Small coating laboratories run a magnetron sputter source from a standard equipment rack. There is no room beside the vacuum chamber for a second box. They need one rack unit that generates the radio-frequency power and also matches it to the plasma by itself: an RF generator with automatic matching. The operator sets a power, presses a key and watches a display. The plasma's impedance drifts during a run, and the unit must follow it unattended. Manual tuning must also be possible.

The source comes with its own 1.48 m coaxial cable, ending in a UHF plug (5/8-24 thread). The load figures below are taken at the unit's socket with that cable fitted. The site provides an IEC C13 mains lead, a two-pin GX16 interlock plug and an M4 ring for a local earth. Other units sit directly above and below. The rack has support rails and is open at the sides behind its front posts. One person installs the unit.

| Need | Target or limit |
|---|---|
| Volume | 300 a year |
| Manufacturing cost | 2,000 dollars at most |
| Rack | 19 inch, 3U, IEC 60297; body passes a 450 mm opening |
| Depth behind panel face, with sockets | 470 mm at most |
| Mass | 12 kg at most |
| Output | 5 to 300 W, held within 2% |
| Frequency | 13.56 MHz ± 7 kHz |
| Load at the socket | 2 to 12 ohms, in series with 0 to −60 ohms |
| Reflected power when tuned | 5 W at most at 300 W |
| Retuning over the full range | 6 s at most |
| Mains | 110 or 230 V, 650 W at most |
| Room air | 5 to 40 °C |
| Safety | Output stops if the cover opens, the unit overheats or the site loop opens; earth bond 0.1 ohm at most |

# The design

**What a 2 ohm plasma does to the network**

At 300 W, a 50 ohm line carries √(300 × 50) = 122 V and 2.5 A. A 2 ohm load takes √(300 / 2) = 12.2 A, or 17.3 A peak. The low-resistance end therefore sizes the conductors and the insulation.

I use an L network: a shunt capacitor to the case, then a capacitor and a coil in series to the socket. At 2 ohms the shunt needs 1,150 pF, and at 12 ohms 418 pF. With a 1.7 µH coil (145 ohms), the series capacitor must cover about 87 to 185 pF. Its worst voltage is 17.3 A × 135 ohms = 2.3 kV peak.

**Turning capacitors instead of switching them**

Relays could switch fixed capacitors. But 5 W reflected at 2 ohms allows a reactance error of only 0.5 ohm either way. The series range of 72 ohms then needs about 70 steps, so seven relays good for kilovolts and 12 A. Vacuum variable capacitors would do the job, but two of them take too much of a 2,000 dollar unit. I make air variables.

Both use the same 1 mm aluminium plates, with a rotor radius of 33 mm. Spacers, shims and plate counts differ:

- Load: 20 rotor plates, 0.5 mm gaps. Overlap is about 1,600 mm² on 40 faces, which gives 1,130 pF.
- Tune: 12 rotor plates, 1.5 mm gaps, which gives about 226 pF and puts 1.6 kV on each millimetre.

The load capacitor alone just misses 1,150 pF, so a bought 330 pF capacitor sits beside it. Both stators are on the line side, and one copper link joins them, this capacitor and the feed.

The coil has 8 turns of 5 mm copper wire at 25 mm mean radius, on two ceramic posts 25 mm high.

**Driving a shaft that is live**

The tune rotor sits ahead of the coil, so it floats at up to 17.3 A × 145 ohms = 2.5 kV. Its end frames are 8 mm G10 laminate, and its drive wheel is acetal, so the motor's brass pinion never touches live metal. The shaft ends 8 mm short of the earthed bulkhead.

A 10 rpm gear motor drives 22 teeth into 36. The rotor turns at 6.1 rpm and covers 180° in 4.9 s. A potentiometer on 26 teeth turns 249° of its 300°. If the electronics fail to stop the motor, a 4 mm pin meets the end of a curved slot. Full motor torque puts 1 N m × 36/22 / 9.5 mm = 172 N on it.

A bronze spring presses on the shaft's end. It carries the current and holds the rotor's shoulder forward, so the 0.1 mm end float doesn't eat into a 0.5 mm gap.

**A supply that sets the power**

A linear amplifier at about 55% efficiency needs 545 W of DC. With supply losses and the 12 V circuits, that passes 650 W at the mains. I choose a switching push-pull stage, which takes 27.5 V × 13.7 A = 377 W. Its output follows the square of the supply voltage, so 3.5 V gives 5 W. A bought 30 V programmable supply is then the power control, steered by a directional coupler. The control program adds the network's loss, measured over the rotors' travel, to the set power. At 2 ohms that is 12 W, so the stage gives 312 W and takes 28 V × 14 A = 392 W. A second bought supply gives 12 V.

**Three bays side by side**

There are 125 mm between floor and cover. Stacking the amplifier on the main supply needs 41 + 60 + 5 + 1.6 + 25 + 2 = 135 mm, so they stand side by side. Behind a cross bulkhead lie the main supply, the amplifier and the matching bay. A lengthwise partition screens that bay from the rest. Motors, 12 V supply and control board sit in front of the bulkhead, away from the strong field.

**Air in at the back, out at the sides**

Units above and below rule out vents there. Two 80 mm fans blow in from behind, one at the heat sink and one at the coil, and the air leaves through 4 mm holes in the side walls.

If all 392 − 312 = 80 W lost in the stage reaches the sink, its 0.20 m² of fin needs 80 / (0.20 × 40 K) = 10 W/m²K to stay below 80 °C in 40 °C air. Still air gives about half of that; a fan ducted into 7 mm fin gaps gives more. A hood forms the duct and screens the amplifier.

**A case that conducts at its seams**

The case is 2 mm aluminium 5052. The cover weighs 0.96 kg; in steel of that thickness, cover and base alone would add nearly 4 kg and break the mass limit. Steel as light as this would be 0.7 mm thick, too thin for the flush M3 heads, whose countersinks are 1.45 mm deep. The conversion coat stays conductive where sheets overlap.

The base lies 3 mm above the bottom of the side walls, so screw heads 2.4 mm high stay within the 3U space.

On the 3 mm front panel, a polyester film runs unbroken over 14 keys. Screws from behind pass through wall and panel into the two handles, so their heads don't show.

**Processes for 300 a year**

- Most case sheets are punched on a turret and folded, with no dedicated tools. This asks for one thickness, one 2 mm bend radius and holes clear of the bends. Front panel, hood and detector can are laser-cut.
- Plates are needed in thousands: 9,600 rotor and 10,200 stator plates a year. That pays for one compound die each.
- The heat sink is a sawn and drilled extrusion, and the frames are milled.
- Shafts and spacers are turned, and gears hobbed.
- Link, straps and springs are laser-cut, bent and silver-plated, because the current runs in the outer 18 µm.

Supplies, fans, motors, display, sockets and potentiometers are bought.

**Order of assembly**

1. Stack both capacitors on their link. Choose thrust shims to centre the plates.
2. Build the amplifier on its sink, the drives on the bulkhead and the detector on the partition.
3. Screw bulkhead and partition to the base, then supplies and amplifier, then the capacitors. Oversize motor and sensor holes allow 0.5 mm each way to set the gear mesh.
4. Add the detector can, coil posts, rear panel and walls, then the coil and hood.
5. Fit the front panel with the handles, plug in the leads, close the cover and test.

**Against the brief**

- **Volume:** met; only the two plates need press dies.
- **Cost:** not costed; parts and hours must be priced before release. Shared plates, untooled case sheets and bought supplies serve it.
- **Rack:** met. The body is 440 mm wide, 442.2 mm over the clip screws on the left wall, for a 450 mm opening.
- **Depth:** met, 426 mm to the end of the RF socket.
- **Mass:** met by estimate, about 10 kg.
- **Output accuracy and frequency:** to be tested. Coupler loop and crystal serve them, but at 2 ohms the coupler alone would miss the 2%. It sits ahead of the coil, whose 1.26 m of wire has at least 0.077 ohm and takes 150 A² × 0.077 ohm = 12 W, or 4%. That is why the control program adds the network's loss. A coil 50 K warmer than when the loss was measured has about 9% more resistance, which leaves 12 W × 0.09 = 1.1 W, or 0.4%.
- **Load range:** not yet assured. The tune capacitor covers its 87 to 185 pF. The shunt's least, about 330 + 50 = 380 pF, leaves 38 pF at 12 ohms for strays and the fixed capacitor's tolerance. A usual 10% tolerance alone takes 33 pF, so a 220 pF capacitor must replace it; the shunt then still reaches 1,350 pF. At −60 ohms the socket sees up to 17.3 A × 60 ohms = 1.0 kV peak, against a usual 500 V for UHF connectors: a socket rated for this must be chosen, and the buyer asked for the plug's rating. Flashover at 2 ohms is to be tested, since DC from the target adds to the 2.3 kV.
- **Reflected power:** to be tested. At 2 ohms the tune rotor must stop within about 0.3°, while the gears have about 0.6° of play. The loop acts on measured phase, so play costs time on a reversal, but it may hunt. A spring loading the rotor one way must be added to take up this play and the motor gearbox's.
- **Retuning:** travel takes 4.9 s; settling is to be tested.
- **Mains:** met at a rated 550 W. The stage's 392 W and at most 50 W at 12 V would pass 650 W only below 68% supply efficiency. Both supplies are bought with inputs for 100 to 240 V, which takes in 110 and 230 V.
- **Room air:** to be tested at 40 °C.
- **Safety:** cover switch, 80 °C thermostat and site contact share one loop. Its action and the earth bond are to be tested.
- **Operation:** keys, display and motors are there for automatic and manual tuning; the control program isn't in the model yet and has to be written.
- **Connections:** met, with a UHF socket, C14 inlet, two-pin GX16 and M4 earth stud.

These weak spots stay open:

- Each load stack is about 40 pieces long. A steady 0.01 mm difference per piece uses 0.4 of the 0.5 mm gap at the far end, so spacers must be faced closely.
- Transistor voltage under reflection is estimated at 122 V, and at least 124 V at 2 ohms, where the network's loss is made up, against a 133 V limit. The 7% left rests on an estimate, so the control must cut the supply voltage under reflection, proved on a prototype.
- Another cable length can move the load out of range, so the manual must forbid it.

design.py (build123d, millimetres) builds the pieces and their assembly, and ends with product, the parts list, where each made piece names the folder of its shop programs. Its other words: bodies: what moves as one, the first standing still; joins: how the copies of a body hold; joints: a tree, each at 0 in the pose drawn; holds_by: the pair that keeps a setting, or hand, or load; flexible: thin and springy; stops: copies that meet at the end of a range; couples: gears, screws, belts and cables; order: each copy with the way it comes from, and how far; show: about six seconds of the product at work; in_place: wound, tied or threaded where it sits; yearly: how many are made in a year; spec: the ratings, loads, sizes and flows of such a product; turn: leaves its place by turning; harnesses: wires and cables with their ends, holds and runs, cut to length. Part 1 of 3:

FILE: design.py
"""300 W, 13.56 MHz RF generator with a motor-tuned matching network, in one 3U rack case."""
import math

from build123d import *


LOW = (Align.CENTER, Align.CENTER, Align.MIN)
HIGH = (Align.CENTER, Align.CENTER, Align.MAX)
FLIP = Rot(180, 0, 0)
UP, DOWN, RIGHT, LEFT = Rot(0, 0, 0), FLIP, Rot(90, 90, 0), Rot(90, -90, 0)  # where a piece's own z points
FORE, AFT = Rot(90, 0, 0), Rot(90, 180, 0)

M3_CLEAR, M4_CLEAR, CLINCH_HOLE, SINK_D, BOARD_HOLE, WIRE_HOLE = 3.4, 4.5, 4.2, 6.3, 3.2, 2.8
BOARD_T, WASHER_T, M4_WASHER_T, LOCK_T, SMALL_LOCK_T, NUT_T = 1.6, 0.5, 0.8, 0.9, 0.8, 3.2
CONTROL_LIFT, AMP_LIFT = 4, 5

# Front panel. Rack face: IEC 60297, 3U, for M6 screws
PANEL_W, PANEL_H, PANEL_T, PANEL_R = 482.6, 132.5, 3, 1
RACK_PITCH, RACK_HOLE = (465.1, 120.65), 6.6
OVERLAY_T, WINDOW_MASK, PANE, PANE_T, PANE_PLAY = 0.175, 1, (143, 50), 3, 0.6
HANDLE_X, HANDLE_PITCH, HANDLE_OUT, HANDLE_BEND = 210, 64, 25, 10
HANDLE_W, HANDLE_T, HANDLE_EDGE = 12, 6, 2.5
HANDLE_TAP, HANDLE_DRILL = 8.5, 11
ROCKER_X, ROCKER_Z, ROCKER_RIM, ROCKER_CUT, ROCKER_TILT = -182, 68, (25, 31), (22, 28.5), 12
ROCKER_PIVOT, ROCKER_DEPTH = 1.1, 17
ROCKER_TABS = [(x, y, -ROCKER_DEPTH - 9) for y in (0, 10) for x in (-5.5, 5.5)]
LCD_X, LCD_Z, WINDOW = -61, 78, (133, 40)
LCD_BOARD, LCD_PITCH, LCD_LIFT, LCD_FRONT = (180, 65), (176, 54), 10, 9.7
KEY_SIZE = {"Small key": (15, 10), "Arrow key": (18, 18), "Output key": (16, 15)}
KEYS = {"Small key": [(66, 103 - 17 * k) for k in range(4)] + [(x, 97 - 18 * k) for k in range(3) for x in (169, 189)],
        "Arrow key": [(119, 103), (119, 78)],
        "Output key": [(99, 54), (139, 54)]}
KEY_R, KEY_T, KEY_MARGIN, KEY_TRAVEL, STEM_D = 1, 0.125, (1, 2), 0.25, 3.5  # the film flexes in the margin round each key
STUD_FOOT, STUD_FOOT_H, STUD_HOLE, STUD_CLEAR = 4.5, 1, 5, 3.5  # weld studs, ISO 13918 PT M3
# Outside, bore and length. Those on the panel clear the studs' flanges and stand on the sheet
SPACERS = {"Display spacer": (8, 5.3, LCD_LIFT), "Control spacer": (8, 5.3, CONTROL_LIFT), "Amplifier spacer": (6, 3.2, AMP_LIFT)}

# Case, of one sheet thickness and one bend radius
CASE_W, CASE_BACK, CASE_H = 440, 410, 130
T, BEND, FLANGE, SEAM = 2, 2, 20, 11  # sheet, inside radius, flange, screw line from the outer face
FOLD = T + BEND  # the corners between flanges stay open by this much
EDGE_BREAK = 0.2  # brushed onto the cut edges that a hand meets
BASE_Z = 3
FLOOR, REAR_Y, INSIDE_W = BASE_Z + T, CASE_BACK - T, CASE_W - 2 * T
INSIDE_H, MID_Z, MID_Y = CASE_H - FLOOR, (CASE_H + FLOOR) / 2, (PANEL_T + REAR_Y) / 2
VENT_D, VENT_PITCH, VENT_Z = 4, 8.6, 68
VENTS = {1: (320, 14, 8), -1: (264, 27, 10)}  # y, columns, rows; the left one lets out the amplifier's air
BULKHEAD_Y, PARTITION_X = 125, 31
BAFFLE_X, BAFFLE_Y, BAFFLE_L, BAFFLE_H, BAFFLE_FLANGE = 198, 267, 240, 118, 36
GROMMET, LARGE_GROMMET = (25, 19, 31), (30, 24, 37)  # hole, bore, flange; the large one passes an 8-way JST XH plug
CLIP_BORE, CLIP_T, CLIP_W, CLIP_REACH, CLIP_Z = {"Cable clip": 7, "Loom clip": 6, "Lead clip": 3}, 1.2, 10, 8, 104
BRIDGE_L, BRIDGE_W, BRIDGE_H = 22, 4, 4  # lanced from the sheet for a cable tie; the walls of the RF bays take clips
V3_SIZE, V3_HOLES, V3_REACH = (27.8, 15.9, 10.3), [(-11.1, 5.15), (11.1, -5.15)], 14.6  # cover switch

# Rear panel
FAN_X, FAN_Z, FAN_S, FAN_T, FAN_PITCH, FAN_BORE, FAN_HUB, FAN_FLANGE = (-38, 154), 54, 80, 25, 71.5, 76.4, 35, 4
FAN_OPENING, FAN_CLEAR, GUARD_WIRE, GUARD_PITCH, GUARD_RINGS, EARTH_HOLE = 76, 5.5, 1.6, 5.5, 6, 4
INLET_CUT, INLET_PITCH, INLET_DEPTH = (27.5, 32), 40, 52  # IEC 60320 C14
INLET_TABS = [(x, y, -INLET_DEPTH - 8) for x, y in ((-7, 3), (7, 3), (0, 7))]  # live, neutral, earth
JACK_THREAD, JACK_PITCH, JACK_HOLE, JACK_PIN, JACK_Z = 15.88, 18.3, 16, 3, 45  # UHF (SO-239), 5/8-24 UNEF
INTERLOCK_HOLE = 16.2  # GX16, M16 x 1

# Supplies and amplifier
MAIN_SIZE, MAIN_PITCH, AUX_SIZE, AUX_PITCH, TERMINAL_PITCH = (225, 124, 41), (150, 50), (99, 82, 30), (74, 62), 9.5
SINK_W, SINK_L, SINK_H, SINK_BASE, SINK_LEG, SINK_Y = 91, 220, 60, 8, 6, 253
FIN_T, FIN_PITCH, FINS, SINK_TAP, SINK_DRILL = 2, 9, 8, 7, 9
AMP_SIZE, AMP_SHIFT = (90, 196), 12
AMP_HOLES = [(x, y) for y in (-72, 93, 26) for x in (-36, 36)]  # the first four carry the hood
FET_X, FET_Y, FET_LEG_X, FET_LEG_PITCH, FET_WINDOW = 27, -36, 7, 5.45, (24, 18)  # TO-247
FET_WINDOW_X, FET_LEG_HOLE = 23, 1.7
CORE_OUT, CORE_IN, CORE_H, WINDING_T, WINDING_GAP, WINDING_EXIT, CORE_Y = 36, 23, 13, 1.5, 4, 14, 27
AMP_PLUGS = {"power": (-38.5, -91), "supply": (-18, -93), "control": (8, -93), "sensor": (30, -93), "output": (38, 52)}
WINDING_PADS = [(x, CORE_Y + y) for y in (-24, 24) for x in (-FET_LEG_X, FET_LEG_X)]
HOOD_W, HOOD_L, HOOD_DEPTH, HOOD_LIP, HOOD_LIFT, NOTCH_W, THERMOSTAT_PITCH = 96, 224, 88, 22, 25, 14, 24

# Control board and match detector
CONTROL_SIZE, CONTROL_X, CONTROL_Y, CONTROL_Z = (156, 94), 119, PANEL_T + CONTROL_LIFT, 79
CONTROL_HOLES = [(x, y) for x in (-71, 0, 71) for y in (-41, 41)] + [(-30, 0), (30, 0)]
CONTROL_PLUGS = {"12 V": (56, -40), "load motor": (-16, -40), "tune motor": (-56, -40), "fan 1": (42, -40), "fan 2": (28, -40),
                 "interlock": (14, -40), "load sensor": (-14, 40), "tune sensor": (-56, 40), "detector": (-35, 40),
                 "amplifier": (45, 40), "display": (70, 0)}
# Plugs are JST XH; the motors' are JST PH and the interlock's is Molex KK 396, so that no lead fits a header of another pin-out
XH_PITCH, PH_PITCH, KK_PITCH = 2.5, 2, 3.96
PLUG_PITCH = {"load motor": PH_PITCH, "tune motor": PH_PITCH, "interlock": KK_PITCH}
DETECTOR_SIZE, DETECTOR_PITCH, DETECTOR_LIFT = (80, 56), (70, 46), 8
DETECTOR_PLUGS = {"input": (33, -8), "output": (-35, -8), "signal": (0, 22)}
CAN_SIZE, CAN_DEPTH, CAN_SHIFT, CAN_LIFT, CAN_NOTCH = (92, 100), 34, 16, 25, 16
COAX_D, COAX_NOTCH = 5, 36  # RG-400; its right-angle SMA plugs stand 22 over their boards

# Air capacitors. Load: about 50 to 1130 pF at 175 V peak. Tune: about 20 to 230 pF, for 2.5 kV. With the 330 pF padding capacitor
# they match 1.3 to 14 ohms, which is a sputter source on its 1.48 m cable; with it unscrewed, 2.1 to 45 ohms
CAP_X, CAP_Z, CAP_Y = (72, 152), 70, 157  # load, tune; y of the front frame's inner face
GAPS, STACK, BLADE_T, SHIM_T, END_FLOAT = {"Load": 0.5, "Tune": 1.5}, 60, 1, 0.5, 0.1
SHIMS = [(c, k) for c, gap in enumerate(GAPS.values()) for k in range(round(gap / SHIM_T))]
SPACER_L = {name: BLADE_T + 2 * gap for name, gap in GAPS.items()}
BLADES = {name: round(STACK / (BLADE_T + length)) for name, length in SPACER_L.items()}
ROTOR_R, HUB_D, BLADE_CORNER, SEAT_PLAY = 33, 12, 2, 0.1
STATOR_W, STATOR_H, STATOR_NOTCH, ROD_AT, ROD_HOLE, STATOR_SPACER_D = 68, 34, 8.5, 28, 4.1, 8
RODS = [(-ROD_AT, -ROD_AT), (ROD_AT, -ROD_AT)]
PILLAR_L, ROD_L, LINK_T = 15, 74, 1.5
CAP_L = 2 * PILLAR_L + STACK + BLADE_T + LINK_T
FRAME_W, FRAME_T, FRAME_TOP, FRAME_R, FRAME_FEET, FRAME_TAP, FRAME_DRILL = 70, 8, 14, 6, 44, 12, 15
BUSH_D, BUSH_FLANGE = 10, 2
JOURNAL_D, JOURNAL_PLAY, SEAT_D, SEAT_FLAT, DRIVE_FLAT, DRIVE_FLAT_L = 6, 0.06, 8, 3.3, 2.5, 11
SHAFT_FRONT, COLLAR_FROM, SEAT_FROM = -24, BUSH_FLANGE + SHIM_T, PILLAR_L + BLADE_T
THREAD_FROM, THREAD_TO = SEAT_FROM + STACK - 1, CAP_L - COLLAR_FROM - END_FLOAT  # collar and thread's end locate the rotor
THREAD_PITCH, THREAD_CHAMFER, END_CHAMFER = 1, 0.7, 0.5
SPRING_T, SPRING_W, SPRING_BEND, SPRING_RISE, SPRING_ARM, SPRING_TIP, SPRING_FREE = 0.5, 16, 1, 5, 22, 5, 5
CONTACT_D, CONTACT_T = 5, 1
SHAFT_BACK = CAP_L + FRAME_T + SPRING_RISE - 2 * CONTACT_T
FOOT_AT, FOOT_PITCH, FOOT_EDGE = 30, 8, 5
FOOT_HOLES = [(-FOOT_PITCH / 2, -FOOT_AT), (FOOT_PITCH / 2, -FOOT_AT)]

# Capacitor drives: 180 degrees in 5 s
MODULE, PINION_TEETH, DRIVE_TEETH, SENSOR_TEETH, GEAR_W, BACKLASH, GEAR_Y = 1, 22, 36, 26, 7, 0.1, BULKHEAD_Y + 6
COUPLING_D, COUPLING_L, GEAR_HUB, GEAR_L, SET_SCREW_AT = 27, 17, 18, 14, 10
MOTOR_Z = CAP_Z + MODULE * (DRIVE_TEETH + PINION_TEETH) / 2
SENSOR_Z = CAP_Z - MODULE * (DRIVE_TEETH + SENSOR_TEETH) / 2
SWING, STOP_R, STOP_D, STOP_L, STOP_IN, STOP_SLOT = 90, 9.5, 4, 16, 11, 5
MOTOR_SWING, SENSOR_SWING = SWING * DRIVE_TEETH / PINION_TEETH, SWING * DRIVE_TEETH / SENSOR_TEETH
STOP_ARC = SWING - 2 * math.degrees(math.asin((STOP_SLOT - STOP_D) / 4 / STOP_R))
MOTOR_OFF, MOTOR_RING, SENSOR_TAB = 7, 31, 7.8
MOTOR_HOLE, MOTOR_CLEAR, SENSOR_HOLE = 13, 4, 8  # 0.5 each way, to set the meshes
MOTOR_HOLES = [Pos(0, -MOTOR_OFF) * Rot(0, 0, a) * Pos(MOTOR_RING / 2, 0) for a in (210, 270, 330)]  # a key passes the gears here

# Coil of 1.7 uH and straps
COIL_WIRE, COIL_END_T, COIL_R, COIL_PITCH, COIL_TURNS, COIL_LEG, COIL_FLAT, COIL_EYE = 5, 2, 25, 9, 8, 41, 20, 7
POST_D, POST_H, POST_TAP, POST_Y, STRAP_T, STRAP_W, STRAP_EDGE = 16, 25, 9, 278, 1, 16, 7
PADDER_D, PADDER_H, PADDER_TAP, PADDER_REACH = 20, 18, 5, 15
POST_TOP, LINK_H = FLOOR + POST_H, CAP_Z - ROD_AT + STRAP_EDGE - FLOOR - PADDER_H
STRAP_Y = CAP_Y + CAP_L + FRAME_T + SPRING_T
POSTS = [(CAP_X[1], POST_Y), (CAP_X[1] - COIL_TURNS * COIL_PITCH, POST_Y + 2 * (COIL_LEG - COIL_EYE))]
STRAPS = {"return": (POST_Y - STRAP_Y, CAP_Z - FOOT_AT - FLOOR), "tune": (POST_Y - STRAP_Y, CAP_Z - FOOT_AT - POST_TOP),
          "output": (REAR_Y - 8 - POSTS[1][1], JACK_Z - POST_TOP, [0], JACK_PIN + 0.2, 6.5)}  # its wide hole finds the post


def grid(pitch, nx=2, ny=2):
    return [Pos((i - (nx - 1) / 2) * pitch[0], (j - (ny - 1) / 2) * pitch[1]) for i in range(nx) for j in range(ny)]


def under(screws, depth):
    """The seats of the nuts, so far below the screws' heads."""
    return [screw * Pos(0, 0, -depth) * FLIP for screw in screws]


def stacked(name, start, more=0):
    """Places along a capacitor, one plate and one spacer apart."""
    return [CAPS[list(GAPS).index(name)] * Pos(0, 0, start + k * STACK / BLADES[name]) for k in range(BLADES[name] + more)]


# Places of the units
PANEL = Pos(0, PANEL_T, PANEL_H / 2) * FORE
COVER = Pos(0, (PANEL_T + CASE_BACK) / 2, CASE_H)
BASE = Pos(0, MID_Y - T / 2, BASE_Z)
WALLS = {1: Pos(CASE_W / 2, MID_Y, CASE_H / 2) * LEFT, -1: Pos(-CASE_W / 2, MID_Y, CASE_H / 2) * RIGHT}
REAR = Pos(0, CASE_BACK, MID_Z) * FORE
BULKHEAD = Pos(0, BULKHEAD_Y, MID_Z) * FORE
PARTITION = Pos(PARTITION_X, (BULKHEAD_Y + REAR_Y) / 2, MID_Z) * LEFT
BAFFLE = Pos(BAFFLE_X, BAFFLE_Y, CASE_H - BAFFLE_H / 2) * LEFT
HANDLES = [Pos(x, 0, PANEL_H / 2) * FORE for x in (-HANDLE_X, HANDLE_X)]
ROCKER = Pos(ROCKER_X, 0, ROCKER_Z) * FORE
LCD = Pos(LCD_X, PANEL_T + LCD_LIFT, LCD_Z) * FORE
CONTROL = Pos(CONTROL_X, CONTROL_Y, CONTROL_Z) * AFT
SWITCHES = [Pos(x, CONTROL_Y, z) * FORE for spots in KEYS.values() for x, z in spots]
KEY_SEATS = {name: [Pos(x, -OVERLAY_T, z) * FORE for x, z in spots] for name, spots in KEYS.items()}
FAN_SEATS = [Pos(x, REAR_Y, FAN_Z) * FORE for x in FAN_X]
FANS = [seat * Pos(0, 0, FAN_T) * FLIP for seat in FAN_SEATS]  # they blow in, at the fins and at the coil
GUARDS = under(FAN_SEATS, T)
INLET = Pos(-165, CASE_BACK, 95) * AFT
INTERLOCK = Pos(-5, REAR_Y, 113) * AFT
JACK = Pos(POSTS[1][0], CASE_BACK, JACK_Z) * AFT
EARTHS = [Pos(-120, REAR_Y, 75) * FORE * Rot(0, 0, 90), Pos(-120, CASE_BACK, 35) * AFT]  # the mains earth inside, the user's outside
COVER_SWITCH = Pos(-85, BULKHEAD_Y, CASE_H - V3_REACH) * AFT
MAIN = Pos(-149, 275, FLOOR) * Rot(0, 0, -90)
AUX = Pos(-90, 62, FLOOR) * Rot(0, 0, 180)
SINK = Pos(FAN_X[0], SINK_Y, FLOOR + SINK_H)
AMP = SINK * Pos(0, AMP_SHIFT, AMP_LIFT)
HOOD = Pos(FAN_X[0], REAR_Y - T - HOOD_L / 2, AMP.position.Z + BOARD_T + HOOD_LIFT + T) * DOWN
FETS = [SINK * Pos(0, AMP_SHIFT + FET_Y) * Rot(0, 0, a) * Pos(FET_X, 0) for a in (180, 0)]
HEAT_SENSOR, THERMOSTAT = [SINK * Pos(x, 12 - SINK_L / 2) for x in (18, -13.5)]
TRANSFORMER = AMP * Pos(0, CORE_Y, BOARD_T + 2 * WINDING_T + CORE_H / 2)
DETECTOR = Pos(PARTITION_X - T + DETECTOR_LIFT, 325, 56) * RIGHT
CAN = DETECTOR * Pos(0, CAN_SHIFT, BOARD_T + CAN_LIFT + T) * FLIP
CAPS = [Pos(x, CAP_Y, CAP_Z) * AFT for x in CAP_X]
ROD_SEATS = [cap * Pos(p) for cap in CAPS for p in RODS]
LINK = Pos(sum(CAP_X) / 2, CAP_Y + CAP_L - PILLAR_L, FLOOR + PADDER_H + LINK_H / 2) * FORE
PADDER = Pos(LINK.position.X, LINK.position.Y - PADDER_REACH, FLOOR)
FEED_LUG = LINK * Pos(-56, -5.5) * Rot(0, 180, 0)
MOTORS = [Pos(x, BULKHEAD_Y - T, MOTOR_Z) * AFT * Rot(0, 0, 90) for x in CAP_X]
SENSORS = [Pos(x, BULKHEAD_Y - T, SENSOR_Z) * AFT for x in CAP_X]
PINIONS, COUPLINGS, SENSOR_GEARS = [[Pos(x, GEAR_Y, z) * AFT for x in CAP_X] for z in (MOTOR_Z, CAP_Z, SENSOR_Z)]
COIL = Pos(POSTS[1][0], POST_Y + COIL_LEG - COIL_EYE, POST_TOP + STRAP_T + COIL_END_T / 2 + COIL_R) * Rot(0, 90, 0)
FEEDTHROUGHS = [Pos(PARTITION_X, 385, z) * RIGHT for z in (104, 116)]

# What guides and holds the wiring; a bundle runs along a clip's y and a bridge's x
GROMMETS = [Pos(x, BULKHEAD_Y, z) * AFT for x, z in ((-190, 100), (-7, 88))] + [Pos(PARTITION_X, 325, 92) * RIGHT]
LINK_GROMMET = Pos(-42, BULKHEAD_Y, 103) * AFT
CLIPS = {**{copy: Pos(T - CASE_W / 2, y, z) * RIGHT * Rot(0, 0, 90)
            for copy, y, z in (("Cable clip-1", 72, 84), ("Loom clip-1", 190, CLIP_Z), ("Loom clip-2", 290, CLIP_Z))},
         **{copy: Pos(PARTITION_X - T, y, CLIP_Z) * LEFT * Rot(0, 0, 90) for copy, y in (("Cable clip-2", 195), ("Cable clip-3", 265), ("Loom clip-3", 350))},
         "Lead clip-1": Pos(-32, BULKHEAD_Y, 78) * AFT * Rot(0, 0, -90), "Lead clip-2": Pos(64, REAR_Y, CLIP_Z) * FORE * Rot(0, 0, -90)}
BRIDGES = {"Base": [Pos(x, 62, FLOOR) for x in (125, 45)],
           "Bulkhead": [Pos(x, BULKHEAD_Y - T, z) * FORE * Rot(0, 0, turn)
                        for x, z, turn in [(x + 28, 84, 90) for x in CAP_X] + [(-14, 50, 90), (-80, 52, 0), (-4, 112, 0)]]}

# Places of the screws, each with z out of its head
COVER_WALL = {s: [Pos(s * (CASE_W / 2 - SEAM), 36 + 108 * k, CASE_H + T) for k in range(4)] for s in WALLS}
COVER_BAFFLE = [Pos(172, 165 + 102 * k, CASE_H + T) for k in range(3)]
COVER_BULKHEAD = [Pos(-146, BULKHEAD_Y - SEAM, CASE_H + T)]
COVER_PARTITION = [Pos(PARTITION_X - SEAM, 308, CASE_H + T)]
COVER_REAR = [Pos(x, CASE_BACK - SEAM, CASE_H + T) for x in (-63, 63)]
WALL_BASE = {s: [Pos(s * CASE_W / 2, 137 + 100 * k, BASE_Z + SEAM) * Rot(0, 90 * s, 0) for k in range(3)] for s in WALLS}
WALL_BULKHEAD = {s: [Pos(s * CASE_W / 2, BULKHEAD_Y - SEAM, z) * Rot(0, 90 * s, 0) for z in (33, 113)] for s in WALLS}
# The other screws
REAR_WALL = {s: [Pos(s * (CASE_W / 2 - SEAM), CASE_BACK, z) * AFT for z in (33, 113)] for s in WALLS}
HANDLE_SCREWS = {s: [Pos(s * HANDLE_X, PANEL_T + T, (PANEL_H + k * HANDLE_PITCH) / 2) * AFT for k in (-1, 1)] for s in WALLS}
BASE_BULKHEAD = [Pos(x, BULKHEAD_Y - SEAM, BASE_Z) * DOWN for x in (-112, 0, 112)]
BASE_REAR = [Pos(x, CASE_BACK - SEAM, BASE_Z) * DOWN for x in (-148, 50, 100)]
BASE_PARTITION = [Pos(PARTITION_X - SEAM, y, BASE_Z) * DOWN for y in (210, 330)]
BULKHEAD_PARTITION = [Pos(PARTITION_X - SEAM, BULKHEAD_Y - T, z) * FORE for z in (35, 100)]
REAR_PARTITION = [Pos(PARTITION_X - SEAM, CASE_BACK, z) * AFT for z in (35, 100)]
BASE_STUDS = [Pos(x, PANEL_T, BASE_Z + SEAM) * AFT for x in (-160, 0, 160)]
MAIN_SCREWS = under([MAIN * p for p in grid(MAIN_PITCH)], T)
AUX_SCREWS = under([AUX * p for p in grid(AUX_PITCH)], T)
SINK_FEET = grid((SINK_W - SINK_LEG, 160))
SINK_SCREWS = under([SINK * p for p in SINK_FEET], SINK_H + T)
FRAME_SCREWS = [Pos(x, CAP_Y + CAP_L / 2, BASE_Z) * p * DOWN for x in CAP_X for p in grid((FRAME_FEET, CAP_L + FRAME_T))]
POST_SCREWS = [Pos(x, y, BASE_Z) * DOWN for x, y in POSTS]
RETURN_SCREW = Pos(CAP_X[0], POST_Y, BASE_Z) * DOWN
PADDER_SCREWS = [PADDER * Pos(0, 0, PADDER_H + LINK_T + LOCK_T), *under([PADDER], T)]
FAN_SCREWS = [guard * p * Pos(0, 0, GUARD_WIRE) for guard in GUARDS for p in grid((FAN_PITCH, FAN_PITCH))]
INLET_SCREWS = [INLET * p for p in grid((INLET_PITCH, 0), 2, 1)]
JACK_SCREWS = [JACK * p for p in grid((JACK_PITCH, JACK_PITCH))]
SWITCH_SCREWS = [COVER_SWITCH * Pos(x, y, V3_SIZE[2]) for x, y in V3_HOLES]
CLIP_SEATS = [p * Pos(CLIP_BORE[copy[:-2]] / 2 + CLIP_REACH, 0, 2 * CLIP_T) for copy, p in CLIPS.items()]
LCD_STUDS = [Pos(LCD_X, PANEL_T, LCD_Z) * AFT * p for p in grid(LCD_PITCH)]
CONTROL_STUDS = [CONTROL * Pos(x, y, -CONTROL_LIFT) for x, y in CONTROL_HOLES]
DETECTOR_SEATS = [DETECTOR * p * Pos(0, 0, BOARD_T) for p in grid(DETECTOR_PITCH)]
CAN_SCREWS = [p * Pos(0, 0, CAN_LIFT + T) for p in DETECTOR_SEATS]
AMP_SEATS = [SINK * Pos(x, y + AMP_SHIFT) for x, y in AMP_HOLES]
HOOD_SCREWS = [p * Pos(0, 0, AMP_LIFT + BOARD_T + HOOD_LIFT + T) for p in AMP_SEATS[:4]]
THERMOSTAT_SEATS = [THERMOSTAT * p for p in grid((THERMOSTAT_PITCH, 0), 2, 1)]
COVER_SCREWS = COVER_WALL[1] + COVER_WALL[-1] + COVER_BULKHEAD + COVER_PARTITION + COVER_REAR
WALL_SCREWS = {s: WALL_BASE[s] + WALL_BULKHEAD[s] for s in WALLS}
CLINCH_NUTS = {"Base": under(WALL_BASE[1] + WALL_BASE[-1], 2 * T),
               "Right wall": under(COVER_WALL[1] + REAR_WALL[1], 2 * T),
               "Left wall": under(COVER_WALL[-1] + REAR_WALL[-1], 2 * T),
               "Bulkhead": under(WALL_BULKHEAD[1] + WALL_BULKHEAD[-1] + BASE_BULKHEAD + COVER_BULKHEAD, 2 * T) + under(SWITCH_SCREWS, V3_SIZE[2] + T),
               "Partition": under(BASE_PARTITION + BULKHEAD_PARTITION + REAR_PARTITION + COVER_PARTITION, 2 * T),
               "Rear panel": under(BASE_REAR + COVER_REAR, 2 * T) + under(INLET_SCREWS + JACK_SCREWS, T),
               "Air baffle": under(COVER_BAFFLE, 2 * T)}


def pan(w, h, depth=FLANGE, t=T, r=BEND, **flanges):
    """A sheet of w x h outside with flanges bent up to +z. Each named side gives the flange's ends, in from the corners."""
    back = {side: t + r if side in flanges else 0 for side in ("east", "north", "west", "south")}
    with BuildPart() as sheet:
        with Locations(((back["west"] - back["east"]) / 2, (back["south"] - back["north"]) / 2)):
            Box(w - back["west"] - back["east"], h - back["south"] - back["north"], t, align=LOW)
        for side, (first, last) in flanges.items():
            turn = 90 * list(back).index(side)
            edge, length = (h / 2, w) if turn % 180 else (w / 2, h)
            with BuildSketch(Plane(Rot(0, 0, turn) * Pos(edge - t - r, first - length / 2, t + r) * FORE)):
                Circle(t + r)
                Circle(r, mode=Mode.SUBTRACT)
                Rectangle(depth, depth, align=(Align.MIN, Align.MAX), mode=Mode.INTERSECT)
                with Locations((r, 0)):
                    Rectangle(t, depth - t - r, align=Align.MIN)
            extrude(amount=first + last - length)
    return sheet.part


def cut_edges(sheet):
    """Where the cut faces of a sheet, one thickness wide, meet its two skins."""
    def across(edge):
        return math.isclose(edge.length, T)

    return ShapeList(e for face in sheet.faces() if any(map(across, face.edges())) for e in face.edges() if not across(e))


def own(place, spots):
    """Places in the case, as the piece that stands at place sees them."""
    return Locations(*[place.inverse() * spot for spot in spots])


def holes(place, spots, d):
    with own(place, spots):
        Hole(d / 2, depth=15)


def bridges(place, spots):
    """A hump on the sheet, and a shorter one out of its back."""
    for z, mode in ((0, Mode.ADD), (-T, Mode.SUBTRACT)):
        with BuildPart(mode=Mode.PRIVATE) as hump:
            with BuildSketch(Plane.XZ), Locations((0, z)):
                Trapezoid(BRIDGE_L + (T + 2 * z) * math.tan(math.pi / 8), BRIDGE_H, 45, align=LOW[1:])
            extrude(amount=BRIDGE_W / 2, both=True)
        with own(place, spots):
            add(hump.part, mode=mode)


def panel_face(inset=0):
    with BuildSketch() as face:
        RectangleRounded(PANEL_W - 2 * inset, PANEL_H - 2 * inset, PANEL_R - inset)
        with Locations(grid(RACK_PITCH)):
            Circle(RACK_HOLE / 2 + inset, mode=Mode.SUBTRACT)
    return face.sketch


def make_front_panel(brushed=True):
    with BuildPart() as panel:
        with BuildSketch():
            add(panel_face())
            with Locations((LCD_X, LCD_Z - PANEL_H / 2)):
                RectangleRounded(*PANE, PANEL_R, mode=Mode.SUBTRACT)
            for name, (w, h) in KEY_SIZE.items():
                with Locations((0, -PANEL_H / 2)), Locations(KEYS[name]):
                    RectangleRounded(w + 2 * KEY_MARGIN[0], h + 2 * KEY_MARGIN[1], 2 * KEY_R, mode=Mode.SUBTRACT)
        extrude(amount=PANEL_T)
        if brushed:
            chamfer(panel.edges().filter_by(Plane.XY), EDGE_BREAK)
        with own(PANEL, [ROCKER]):
            Box(*ROCKER_CUT, 2 * PANEL_T, mode=Mode.SUBTRACT)
        holes(PANEL, HANDLE_SCREWS[1] + HANDLE_SCREWS[-1], M4_CLEAR)
    return panel.part


def make_overlay():
    """Unbroken over the keys, so that it seals the switches."""
    with BuildPart() as film:
        with BuildSketch():
            add(panel_face(EDGE_BREAK))
            with Locations((LCD_X, LCD_Z - PANEL_H / 2)):
                RectangleRounded(*[side - 2 * WINDOW_MASK for side in WINDOW], PANEL_R, mode=Mode.SUBTRACT)
            with Locations((ROCKER_X, ROCKER_Z - PANEL_H / 2)):
                RectangleRounded(ROCKER_RIM[0] + 0.4, ROCKER_RIM[1] + 0.4, PANEL_R, mode=Mode.SUBTRACT)
            with GridLocations(2 * HANDLE_X, HANDLE_PITCH, 2, 2):
                RectangleRounded(HANDLE_W + 0.6, HANDLE_T + 0.6, HANDLE_EDGE, mode=Mode.SUBTRACT)
        extrude(amount=OVERLAY_T)
    return film.part


def make_window():
    """Stuck to the overlay all round; a push on it ends on the display's steel bezel."""
    with BuildPart() as pane:
        with BuildSketch():
            RectangleRounded(*[side - PANE_PLAY for side in PANE], PANEL_R)
        extrude(amount=PANE_T)
    return pane.part


def make_key(w, h):
    with BuildPart() as key:
        with BuildSketch():
            RectangleRounded(w, h, KEY_R)
        extrude(amount=KEY_T)
    return key.part


def make_handle():
    with BuildPart() as handle:
        with BuildLine(Plane.YZ):
            y = HANDLE_PITCH / 2
            FilletPolyline((-y, 0), (-y, HANDLE_OUT), (y, HANDLE_OUT), (y, 0), radius=HANDLE_BEND)
        with BuildSketch(Plane((0, -y, 0))):
            RectangleRounded(HANDLE_W, HANDLE_T, HANDLE_EDGE)
        sweep()
        with Locations((0, -y), (0, y)):
            Cylinder(2, HANDLE_TAP, align=LOW, mode=Mode.SUBTRACT)  # M4
            Cylinder(1.65, HANDLE_DRILL, align=LOW, mode=Mode.SUBTRACT)
    return handle.part


def make_cover(brushed=True):
    with BuildPart() as cover:
        Box(CASE_W, CASE_BACK - PANEL_T, T, align=LOW)
        if brushed:
            chamfer(cover.edges(), EDGE_BREAK)
        with own(COVER, COVER_SCREWS + COVER_BAFFLE):
            CounterSinkHole(M3_CLEAR / 2, SINK_D / 2, T, 90)
    return cover.part


def make_wall(side, brushed=True):
    place, full = WALLS[side], (FOLD, FOLD)
    y, nx, ny = VENTS[side]
    with BuildPart() as wall:
        add(pan(REAR_Y - PANEL_T, CASE_H, east=full, north=full, west=full, south=full))
        if brushed:
            chamfer(cut_edges(wall), EDGE_BREAK)
        with Locations(Pos(side * (MID_Y - y), VENT_Z - CASE_H / 2) * FLIP):
            with Locations(grid((VENT_PITCH, VENT_PITCH), nx, ny) + grid((VENT_PITCH, VENT_PITCH), nx - 1, ny - 1)):
                if brushed:
                    CounterSinkHole(VENT_D / 2, VENT_D / 2 + EDGE_BREAK, T, 90)
                else:
                    Hole(VENT_D / 2, T)
        with own(place, WALL_SCREWS[side]):
            CounterSinkHole(M3_CLEAR / 2, SINK_D / 2, T, 90)
        holes(place, CLINCH_NUTS["Right wall" if side > 0 else "Left wall"], CLINCH_HOLE)
        holes(place, HANDLE_SCREWS[side] + (CLIP_SEATS[:3] if side < 0 else []), M4_CLEAR)
    return wall.part


def make_base():
    with BuildPart() as base:
        add(pan(INSIDE_W, REAR_Y - T - PANEL_T, east=(FOLD, FOLD), west=(FOLD, FOLD), south=(FLANGE, FLANGE)))
        holes(BASE, CLINCH_NUTS["Base"], CLINCH_HOLE)
        holes(BASE, BASE_BULKHEAD + BASE_REAR + BASE_PARTITION + AUX_SCREWS + SINK_SCREWS, M3_CLEAR)
        holes(BASE, BASE_STUDS, STUD_HOLE)
        holes(BASE, MAIN_SCREWS + FRAME_SCREWS + POST_SCREWS + [RETURN_SCREW, PADDER_SCREWS[1]], M4_CLEAR)
        bridges(BASE, BRIDGES["Base"])
    return base.part


def make_bulkhead():
    with BuildPart() as bulkhead:
        add(pan(INSIDE_W, INSIDE_H, east=(FLANGE, FOLD), west=(FOLD, FLANGE), north=(FLANGE, FLANGE), south=(FLANGE, FLANGE)))
        holes(BULKHEAD, CLINCH_NUTS["Bulkhead"], CLINCH_HOLE)
        holes(BULKHEAD, BULKHEAD_PARTITION, M3_CLEAR)
        holes(BULKHEAD, [motor * p for motor in MOTORS for p in MOTOR_HOLES], MOTOR_CLEAR)
        holes(BULKHEAD, MOTORS, MOTOR_HOLE)
        holes(BULKHEAD, SENSORS, SENSOR_HOLE)
        holes(BULKHEAD, [sensor * Pos(SENSOR_TAB, 0) for sensor in SENSORS], 3)
        holes(BULKHEAD, GROMMETS[:2], GROMMET[0])
        holes(BULKHEAD, [LINK_GROMMET], LARGE_GROMMET[0])
        holes(BULKHEAD, CLIP_SEATS[6:7], M4_CLEAR)
        bridges(BULKHEAD, BRIDGES["Bulkhead"])
    return bulkhead.part


def make_partition():
    with BuildPart() as partition:
        add(pan(REAR_Y - BULKHEAD_Y, INSIDE_H, east=(SEAM, SEAM), west=(SEAM, SEAM), north=(FOLD, FLANGE), south=(FLANGE, FOLD)))
        holes(PARTITION, CLINCH_NUTS["Partition"] + DETECTOR_SEATS, CLINCH_HOLE)
        holes(PARTITION, GROMMETS[2:], GROMMET[0])
        holes(PARTITION, CLIP_SEATS[3:6] + FEEDTHROUGHS, M4_CLEAR)
    return partition.part


def make_air_baffle():
    """Leads the fan's air forward over the network, and screens the vent from live parts."""
    with BuildPart() as baffle:
        add(pan(BAFFLE_L, BAFFLE_H, BAFFLE_FLANGE, north=(0, 0)))
        holes(BAFFLE, CLINCH_NUTS["Air baffle"], CLINCH_HOLE)
    return baffle.part


def make_rear_panel(brushed=True):
    ends = (FLANGE + T, FLANGE + T)
    with BuildPart() as rear:
        add(pan(CASE_W, INSIDE_H, north=ends, south=ends))
        holes(REAR, GUARDS, FAN_OPENING)
        if brushed:
            chamfer(cut_edges(rear).filter_by(Plane.XY).filter_by_position(Axis.Z, 0, T), EDGE_BREAK)
        holes(REAR, CLINCH_NUTS["Rear panel"], CLINCH_HOLE)
        holes(REAR, REAR_WALL[1] + REAR_WALL[-1] + REAR_PARTITION, M3_CLEAR)
        holes(REAR, FAN_SCREWS, FAN_CLEAR)
        holes(REAR, EARTHS, EARTH_HOLE)
        holes(REAR, CLIP_SEATS[7:], M4_CLEAR)
        holes(REAR, [JACK], JACK_HOLE)
        holes(REAR, [INTERLOCK], INTERLOCK_HOLE)
        with own(REAR, [INLET]):
            Box(*INLET_CUT, 2 * T, mode=Mode.SUBTRACT)
    return rear.part


def make_amplifier_hood():
    """Screens the amplifier and ducts the fan into the fins; the slit under its lip lets some air over the board."""
    with BuildPart() as hood:
        add(pan(HOOD_W, HOOD_L, HOOD_DEPTH, east=(0, FOLD), west=(FOLD, 0), north=(FOLD, FOLD)))
        with Locations((0, HOOD_L / 2, HOOD_LIP)):
            Box(HOOD_W, 2 * T, HOOD_DEPTH, align=LOW, mode=Mode.SUBTRACT)
        with own(HOOD, [AMP * Pos(HOOD_W / 2, AMP_PLUGS["output"][1] + COAX_NOTCH / 2 - T)]):  # the hood slides on past the coax's plug
            Box(2 * (FOLD + T), COAX_NOTCH, 2 * HOOD_DEPTH, mode=Mode.SUBTRACT)
        with Locations((0, -HOOD_L / 2)):  # for the fan's leads
            Box(NOTCH_W, 2 * FAN_T, 2 * T, mode=Mode.SUBTRACT)
        holes(HOOD, HOOD_SCREWS, M3_CLEAR)
    return hood.part


def make_detector_can():
    """Screens the detector and the partition's grommet from the coil."""
    full = (FOLD, FOLD)
    with BuildPart() as can:
        add(pan(*CAN_SIZE, CAN_DEPTH, east=full, north=full, west=full, south=full))
        with own(CAN, [DETECTOR * Pos(-CAN_SIZE[0] / 2, DETECTOR_PLUGS["output"][1], CAN_NOTCH)]):  # for the feed wire
            Box(4 * T, NOTCH_W, CAN_DEPTH, align=HIGH, mode=Mode.SUBTRACT)
        holes(CAN, CAN_SCREWS, M3_CLEAR)
    return can.part


def sink_section():
    with BuildSketch() as section:
        Rectangle(SINK_W, SINK_BASE, align=HIGH[1:])
        with GridLocations(SINK_W - SINK_LEG, 0, 2, 1):
            Rectangle(SINK_LEG, SINK_H, align=HIGH[1:])
        with GridLocations(FIN_PITCH, 0, FINS, 1):
            Rectangle(FIN_T, SINK_H - 1, align=HIGH[1:])
    return section.sketch


def make_heat_sink():
    """Stands on its two legs, so that the fins and the base of the case form an air duct."""
    with BuildPart() as sink:
        with BuildSketch(Plane.XZ):
            add(sink_section())
        extrude(amount=SINK_L / 2, both=True)
        with own(SINK, AMP_SEATS + FETS + THERMOSTAT_SEATS + [HEAT_SENSOR]):
            Hole(1.5, SINK_BASE)
        with Locations((0, 0, -SINK_H)), Locations(SINK_FEET):
            Cylinder(1.5, SINK_TAP, align=LOW, mode=Mode.SUBTRACT)
            Cylinder(1.25, SINK_DRILL, align=LOW, mode=Mode.SUBTRACT)
    return sink.part


def make_board(size, screws, *wires, hole=BOARD_HOLE):
    with BuildPart() as board:
        Box(*size, BOARD_T, align=LOW)
        with Locations(screws):
            Hole(hole / 2)
        for spot in wires:
            with Locations(spot):
                Hole(WIRE_HOLE / 2)
    return board.part


def make_amplifier_board():
    with BuildPart() as board:
        add(make_board(AMP_SIZE, AMP_HOLES, *WINDING_PADS))
        with BuildSketch(Plane((0, FET_Y, 0))):
            with GridLocations(2 * FET_WINDOW_X, 0, 2, 1):
                RectangleRounded(*FET_WINDOW, 1)
            with GridLocations(2 * FET_LEG_X, FET_LEG_PITCH, 2, 3):
                Circle(FET_LEG_HOLE / 2)
        extrude(amount=BOARD_T, mode=Mode.SUBTRACT)
    return board.part


def make_ring_core(cover=0):
    with BuildPart() as core:
        with BuildSketch(Plane.XZ), Locations(((CORE_OUT + CORE_IN) / 4, 0)):
            RectangleRounded((CORE_OUT - CORE_IN) / 2 + 2 * cover, CORE_H + 2 * cover, 1.5 + cover)
        revolve()
    return core.part


def make_winding(layer):
    """7 turns to the filter, and over them 3 from drain to drain."""
    with BuildPart() as winding:
        add(make_ring_core((layer + 1) * WINDING_T))
        add(make_ring_core(layer * WINDING_T), mode=Mode.SUBTRACT)
        Box(WINDING_GAP, CORE_OUT, CORE_H, align=(Align.CENTER, Align.MIN, Align.MIN), mode=Mode.SUBTRACT)  # between start and finish
        if layer:  # the inner winding's ends come out between two turns
            Box(WINDING_EXIT, CORE_OUT, CORE_H, align=(Align.CENTER, Align.MAX, Align.MIN), mode=Mode.SUBTRACT)
    return winding.part


def make_capacitor_frame():
    foot = FLOOR - CAP_Z
    with BuildPart() as frame:
        with BuildSketch() as outline:
            with Locations((0, foot)):
                Rectangle(FRAME_W, FRAME_TOP - foot, align=LOW[1:])
            fillet(outline.vertices().group_by(Axis.Y)[-1], FRAME_R)
            with BuildLine(mode=Mode.PRIVATE):
                arc = CenterArc((0, 0), STOP_R, -90 - STOP_ARC, 2 * STOP_ARC)
            SlotArc(arc, STOP_SLOT, mode=Mode.SUBTRACT)  # its ends stop the coupling's pin
        extrude(amount=FRAME_T)
        Hole(BUSH_D / 2)
        with Locations(RODS):
            Hole(ROD_HOLE / 2)
        with Locations(FOOT_HOLES):
            Hole(1.5)
        with Locations(Pos(0, foot, FRAME_T / 2) * FORE), GridLocations(FRAME_FEET, 0, 2, 1):
            Hole(2, FRAME_TAP)
            Hole(1.65, FRAME_DRILL)
    return frame.part


def make_rotor_blade():
    with BuildPart() as blade:
        with BuildSketch() as outline:
            Circle(ROTOR_R)
            split(bisect_by=Plane.YZ)
            Circle(HUB_D / 2)
            fillet(outline.vertices().filter_by(lambda v: abs(v.X) < 0.01), BLADE_CORNER)
            Circle((SEAT_D + SEAT_PLAY) / 2, mode=Mode.SUBTRACT)
            with Locations((0, SEAT_FLAT + SEAT_PLAY / 2)):
                Rectangle(SEAT_D * 0.75, 1, align=LOW[1:])  # bears on the shaft's flat
        extrude(amount=BLADE_T)
    return blade.part


def make_stator_blade():
    with BuildPart() as blade:
        with BuildSketch() as outline:
            Rectangle(STATOR_W, STATOR_H, align=HIGH[1:])
            Circle(STATOR_NOTCH, mode=Mode.SUBTRACT)
            fillet(outline.vertices(), BLADE_CORNER)
        extrude(amount=BLADE_T)
        with Locations(RODS):
            Hole(ROD_HOLE / 2)
    return blade.part


def make_sleeve(outside, bore, length):
    with BuildPart() as sleeve:
        Cylinder(outside / 2, length, align=LOW)
        Hole(bore / 2)
    return sleeve.part


def make_rotor_shaft():
    with BuildPart() as shaft:
        for d, start, end in ((JOURNAL_D - JOURNAL_PLAY, SHAFT_FRONT, SHAFT_BACK), (HUB_D, COLLAR_FROM, SEAT_FROM), (SEAT_D, SEAT_FROM, THREAD_TO)):
            with Locations((0, 0, start)):
                Cylinder(d / 2, end - start, align=LOW)
        rims = shaft.edges().filter_by(GeomType.CIRCLE).group_by(Axis.Z)
        chamfer(rims[0] + rims[-1], END_CHAMFER)
        chamfer(shaft.edges().filter_by_position(Axis.Z, THREAD_TO, THREAD_TO).sort_by(SortBy.RADIUS)[-1], THREAD_CHAMFER)
        for flat, start, end in ((DRIVE_FLAT, SHAFT_FRONT, SHAFT_FRONT + DRIVE_FLAT_L), (SEAT_FLAT, SEAT_FROM - 1, THREAD_TO)):
            with Locations((0, flat, start)):
                Box(HUB_D, HUB_D, end - start, align=(Align.CENTER, Align.MIN, Align.MIN), mode=Mode.SUBTRACT)
    return shaft.part


def make_gear(teeth, hub=GEAR_HUB, length=GEAR_L):
    """A 20 degree involute wheel on a hub, with an M4 set screw toward +y."""
    pitch, angle = MODULE * teeth / 2, math.radians(20)
    base, root, tip = pitch * math.cos(angle), pitch - 1.25 * MODULE, pitch + MODULE

    def flank(r, tooth, side):
        roll = math.acos(min(1, base / r))
        half = (math.pi * MODULE / 2 - BACKLASH) / (2 * pitch) + math.tan(angle) - angle - math.tan(roll) + roll
        return Vector(r, 0).rotate(Axis.Z, 360 * tooth / teeth + side * math.degrees(half))

    with BuildPart() as gear:
        with BuildSketch():
            with BuildLine():
                for k in range(teeth):
                    for side in (-1, 1):
                        ThreePointArc(*[flank(r, k, side) for r in (base, pitch + 0.2 * MODULE, tip)])
                    Line(flank(tip, k, -1), flank(tip, k, 1))
                    Polyline(flank(base, k, 1), flank(root, k, 1), flank(root, k + 1, -1), flank(base, k + 1, -1))
            make_face()
        extrude(amount=GEAR_W)
        Cylinder(hub / 2, length, align=LOW)
        Hole(JOURNAL_D / 2)
        with Locations(Pos(0, 0, SET_SCREW_AT) * FORE):
            Cylinder(2, hub / 2, align=HIGH, mode=Mode.SUBTRACT)
    return gear.part


def make_coupling():
    """The rotor's wheel: insulates it from the motor's pinion and the sensor's gear, and carries the stop pin."""
    with BuildPart() as coupling:
        add(make_gear(DRIVE_TEETH, COUPLING_D, COUPLING_L))
        with Locations((0, -STOP_R, COUPLING_L)):
            Hole(STOP_D / 2, STOP_IN)
    return coupling.part


def make_contact_spring():
    """Presses its contact tip on the shaft's: carries the RF current and seats the collar on the front bush."""
    mid = SPRING_T / 2
    with BuildPart() as spring:
        with BuildLine(Plane.YZ):
            path = FilletPolyline((-FOOT_AT - FOOT_EDGE, mid), (-SPRING_ARM, mid), (-SPRING_ARM, SPRING_RISE + mid),
                                  (SPRING_TIP, SPRING_RISE + mid), radius=SPRING_BEND + mid)
        with BuildSketch(Plane.XZ.offset(FOOT_AT + FOOT_EDGE)):
            Rectangle(SPRING_W, SPRING_T, align=LOW[1:])
        sweep()
        with Locations(FOOT_HOLES):
            Hole(M3_CLEAR / 2)
    return spring.part


def make_strap(reach, rise, eyes=(-FOOT_PITCH / 2, FOOT_PITCH / 2), eye=M3_CLEAR, hole=M4_CLEAR):
    """A copper angle with its M4 hole at the origin; the upright leg stands reach away, with its eyes rise high."""
    with BuildPart() as strap:
        with Locations((0, (STRAP_EDGE - reach) / 2)):
            add(pan(STRAP_W, reach + STRAP_EDGE, rise + FOOT_EDGE, STRAP_T, STRAP_T, south=(0, 0)))
        Hole(hole / 2)
        with Locations([Pos(x, -reach, rise) * FORE for x in eyes]):
            Hole(eye / 2, STRAP_T)
    return strap.part


def make_stator_link():
    """Clamped on the last plate of both stators by their rods; its tab lies on the padding capacitor."""
    width = CAP_X[1] - CAP_X[0] + STATOR_W
    with BuildPart() as link:
        add(pan(width, LINK_H, PADDER_REACH + STRAP_EDGE, LINK_T, LINK_T, south=[(width - STRAP_W) / 2] * 2))
        holes(LINK, [p * Pos(0, 0, CAP_L - PILLAR_L) for p in ROD_SEATS] + [FEED_LUG, PADDER_SCREWS[0]], M4_CLEAR)
    return link.part


def make_coil():
    """Copper wire wound about z, with both ends pressed flat and pierced for M4."""
    height, wide = COIL_TURNS * COIL_PITCH, math.pi * COIL_WIRE ** 2 / 4 / COIL_END_T
    with BuildPart() as coil:
        with BuildLine():
            Helix(COIL_PITCH, height, COIL_R, lefthand=True)
        with BuildSketch(Plane((COIL_R, 0, 0), (1, 0, 0), (0, 1, 0))):
            Circle(COIL_WIRE / 2)
        sweep(is_frenet=True)
        for z, way in ((0, 1), (height, -1)):
            end = Plane((COIL_R, 0, z), (1, 0, 0), (0, way, 0))
            with Locations(end):
                Cylinder(COIL_WIRE / 2, COIL_LEG - COIL_FLAT, align=LOW)
            with Locations(end.offset(COIL_LEG)):
                Box(COIL_END_T, wide, COIL_FLAT, align=HIGH)
            with Locations(end.offset(COIL_LEG - COIL_EYE).location * Rot(0, 90, 0)):
                Hole(M4_CLEAR / 2, COIL_WIRE)
    return coil.part


# Bought parts, by their outer and mounting sizes; unused holes and most screw recesses are left off
def make_screw(d, length, head, high, crown):
    with BuildPart() as screw:
        Cylinder(head / 2, high, align=LOW)
        fillet(screw.edges().sort_by(Axis.Z)[-1], crown)
        Cylinder(d / 2, length, align=HIGH)
    return screw.part

def make_flush_screw():
    with BuildPart() as screw:
        with BuildSketch(Plane.XZ):
            Polygon((0, 0), (0, -8), (1.5, -8), (1.5, -1.65), (2.75, -0.4), (2.75, 0), align=None)
        revolve()
        with PolarLocations(0, 2, angular_range=180):
            Box(3, 0.7, 1.2, align=HIGH, mode=Mode.SUBTRACT)
    return screw.part


def make_pin(d, length, align=HIGH):
    with BuildPart() as pin:
        Cylinder(d / 2, length, align=align)
        chamfer(pin.edges().filter_by(GeomType.CIRCLE), d / 10)
    return pin.part


def make_weld_stud(length):
    with BuildPart() as stud:
        Cylinder(STUD_FOOT / 2, STUD_FOOT_H, align=LOW)
        Cylinder(1.5, length, align=LOW)
    return stud.part


def make_nut(d, flats, high):
    with BuildPart() as nut:
        with BuildSketch():
            RegularPolygon(flats / 2, 6, major_radius=False)
        extrude(amount=high)
        Hole(d / 2)
    return nut.part


def make_standoff(length, stud):
    with BuildPart() as standoff:
        Cylinder(3.25, length, align=LOW)
        chamfer(standoff.edges().filter_by(GeomType.CIRCLE), 0.44)
        add(make_nut(1, 5.5, length), rotation=(0, 0, 30), mode=Mode.INTERSECT)
        with Locations((0, 0, length)):
            Cylinder(1.18, length + 1, align=HIGH)
            Hole(1.5, 6)
        with Locations((0, 0, -0.75)):
            Cylinder(1.5, stud - 0.75, align=HIGH)
        chamfer(standoff.edges().group_by(Axis.Z)[0], 0.3)
    return standoff.part


def make_post(d, high, tap):
    """An insulator or a doorknob capacitor, with M4 in the metal at both ends."""
    with BuildPart() as post:
        add(make_pin(d, high, LOW))
        with Locations((0, 0, 0), (0, 0, high)):
            Hole(2, tap)
    return post.part


def make_contact_tip():
    with BuildPart() as tip:
        Cylinder(CONTACT_D / 2, CONTACT_T, align=LOW)
    return tip.part


def make_feedthrough():
    with BuildPart() as feedthrough:
        add(make_nut(1, 7, 4))
        Cylinder(2, 7, align=HIGH)
        Cylinder(0.5, 2 * FEEDTHROUGH_LEAD)
    return feedthrough.part


def make_thermostat():
    with BuildPart() as thermostat:
        with BuildSketch():
            SlotCenterToCenter(THERMOSTAT_PITCH, 8)
            Circle(8.5)
        extrude(amount=LUG_T)
        with GridLocations(THERMOSTAT_PITCH, 0, 2, 1):
            Hole(M3_CLEAR / 2)
        Cylinder(7.5, 11, align=LOW)
        with Locations(THERMOSTAT_TABS):
            Box(0.8, 6.3, 9, align=HIGH)
    return thermostat.part


def make_fan_guard():
    with BuildPart() as guard:
        with BuildSketch():
            with PolarLocations(0, 2, 45, 180):
                Rectangle(FAN_PITCH * math.sqrt(2), GUARD_WIRE)
            with GridLocations(FAN_PITCH, FAN_PITCH, 2, 2):
                Circle(FAN_CLEAR / 2 + GUARD_WIRE)
                Circle(FAN_CLEAR / 2, mode=Mode.SUBTRACT)
        extrude(amount=GUARD_WIRE)
        with BuildSketch(Plane.XZ), Locations([(FAN_OPENING / 2 - k * GUARD_PITCH, 1.25 * GUARD_WIRE) for k in range(GUARD_RINGS)]):
            Circle(GUARD_WIRE / 2)
        revolve()
    return guard.part


def make_flanged(bore, shank, deep, flange, high):
    """A clinch nut or a bush: its flange on z = 0 and its shank below."""
    with BuildPart() as part:
        Cylinder(flange / 2, high, align=LOW)
        Cylinder(shank / 2, deep, align=HIGH)
        Hole(bore / 2)
    return part.part


def make_grommet(hole, bore, flange):
    with BuildPart() as grommet:
        with Locations((0, 0, 1), (0, 0, -T - 1)):
            Cylinder(flange / 2, 2)
        Cylinder(hole / 2, T, align=HIGH)
        Hole(bore / 2)
    return grommet.part


def make_lug(hole):
    with BuildPart() as lug:
        Cylinder(4, LUG_T, align=LOW)
        Box(8, 3, LUG_T, align=(Align.MIN, Align.CENTER, Align.MIN))
        with Locations(Pos(LUG_END) * RIGHT):
            Cylinder(1.8, 5, align=HIGH)
        Hole(hole / 2)
    return lug.part


def make_rocker_housing():
    w, h = ROCKER_CUT
    with BuildPart() as housing:
        with BuildSketch():
            RectangleRounded(*ROCKER_RIM, 2)
        extrude(amount=2 * ROCKER_PIVOT)
        chamfer(housing.edges().group_by(Axis.Z)[-1], 0.5)
        Box(w - 0.3, h - 0.3, ROCKER_DEPTH, align=HIGH)
        with BuildSketch(Plane.YZ):  # snap wedges
            Polygon((h / 2 - 0.2, -PANEL_T), (h / 2 - 0.2, -11), (h / 2 + 0.55, -PANEL_T - 0.05), align=None)
            mirror(about=Plane.YZ)
        extrude(amount=5, both=True)
        Box(w - 1.7, h - 4, 11, mode=Mode.SUBTRACT)
        with Locations(Pos(0, 0, ROCKER_PIVOT) * RIGHT):
            Cylinder(0.65, w - 0.8, mode=Mode.SUBTRACT)
        with Locations(ROCKER_TABS):
            Box(6.3, 0.8, 9, align=LOW)
    return housing.part


def make_rocker():
    w, r = ROCKER_CUT[0] - 2, ROCKER_CUT[1] / 2 - 2.2
    wing = 1.6 + r * math.tan(math.radians(ROCKER_TILT))
    with BuildPart() as rocker:
        with BuildSketch(Plane.YZ):
            Circle(r)
            Polygon((0, 1.6), (-r, wing), (-r, -2), (r, -2), (r, wing), rotation=-ROCKER_TILT, align=None, mode=Mode.INTERSECT)
        extrude(amount=w / 2, both=True)
        Cylinder(0.6, w + 1.1, rotation=(0, 90, 0))
    return rocker.part


def make_display():
    with BuildPart() as display:
        Box(*LCD_BOARD, BOARD_T, align=HIGH)
        with Locations(grid(LCD_PITCH)):
            Hole(STUD_CLEAR / 2)
        Box(160, 52, LCD_FRONT, align=LOW)
        Box(*WINDOW, LCD_FRONT, align=LOW, mode=Mode.SUBTRACT)
        with Locations(LCD_PLUG):
            Box(5, 25.4, 8.4, align=LOW)
    return display.part


def make_screen():
    with BuildPart() as screen:
        Box(*WINDOW, LCD_FRONT, align=LOW)
    return screen.part


def make_key_switch():
    with BuildPart() as body:
        Box(6, 6, 3.5, align=LOW)
        with GridLocations(0, 4.5, 1, 2):
            Box(9, 0.7, 0.3, align=LOW)
        with Locations((0, 0, STEM_FOOT - KEY_TRAVEL)):
            Cylinder(STEM_D / 2 + 0.1, 2, align=LOW, mode=Mode.SUBTRACT)
    return body.part


def make_cover_switch():
    """Pressed by 2.6 of its 3 mm; lever and roller are one with the body"""
    l, h, t = V3_SIZE
    with BuildPart() as switch:
        Box(l, h, t, align=LOW)
        with Locations(V3_HOLES):
            Hole(1.55)
        with BuildSketch(Plane.XY.offset(t / 2)):
            Polygon((-12, h / 2), (-11, h / 2), (-11, 8.6), (15, 9), (15, 10.5), (12, 10.5), (12, 9.5), (-12, 9.1), align=None)
            with Locations((13.5, V3_REACH)):
                Circle(2.4, align=HIGH[1:])
            with Locations((-9, -h / 2)):
                Rectangle(0.5, 16)
            with Locations((l / 2, -1.5), (l / 2, 4.5)):
                Rectangle(16, 0.5)
        extrude(amount=2.4, both=True)
    return switch.part
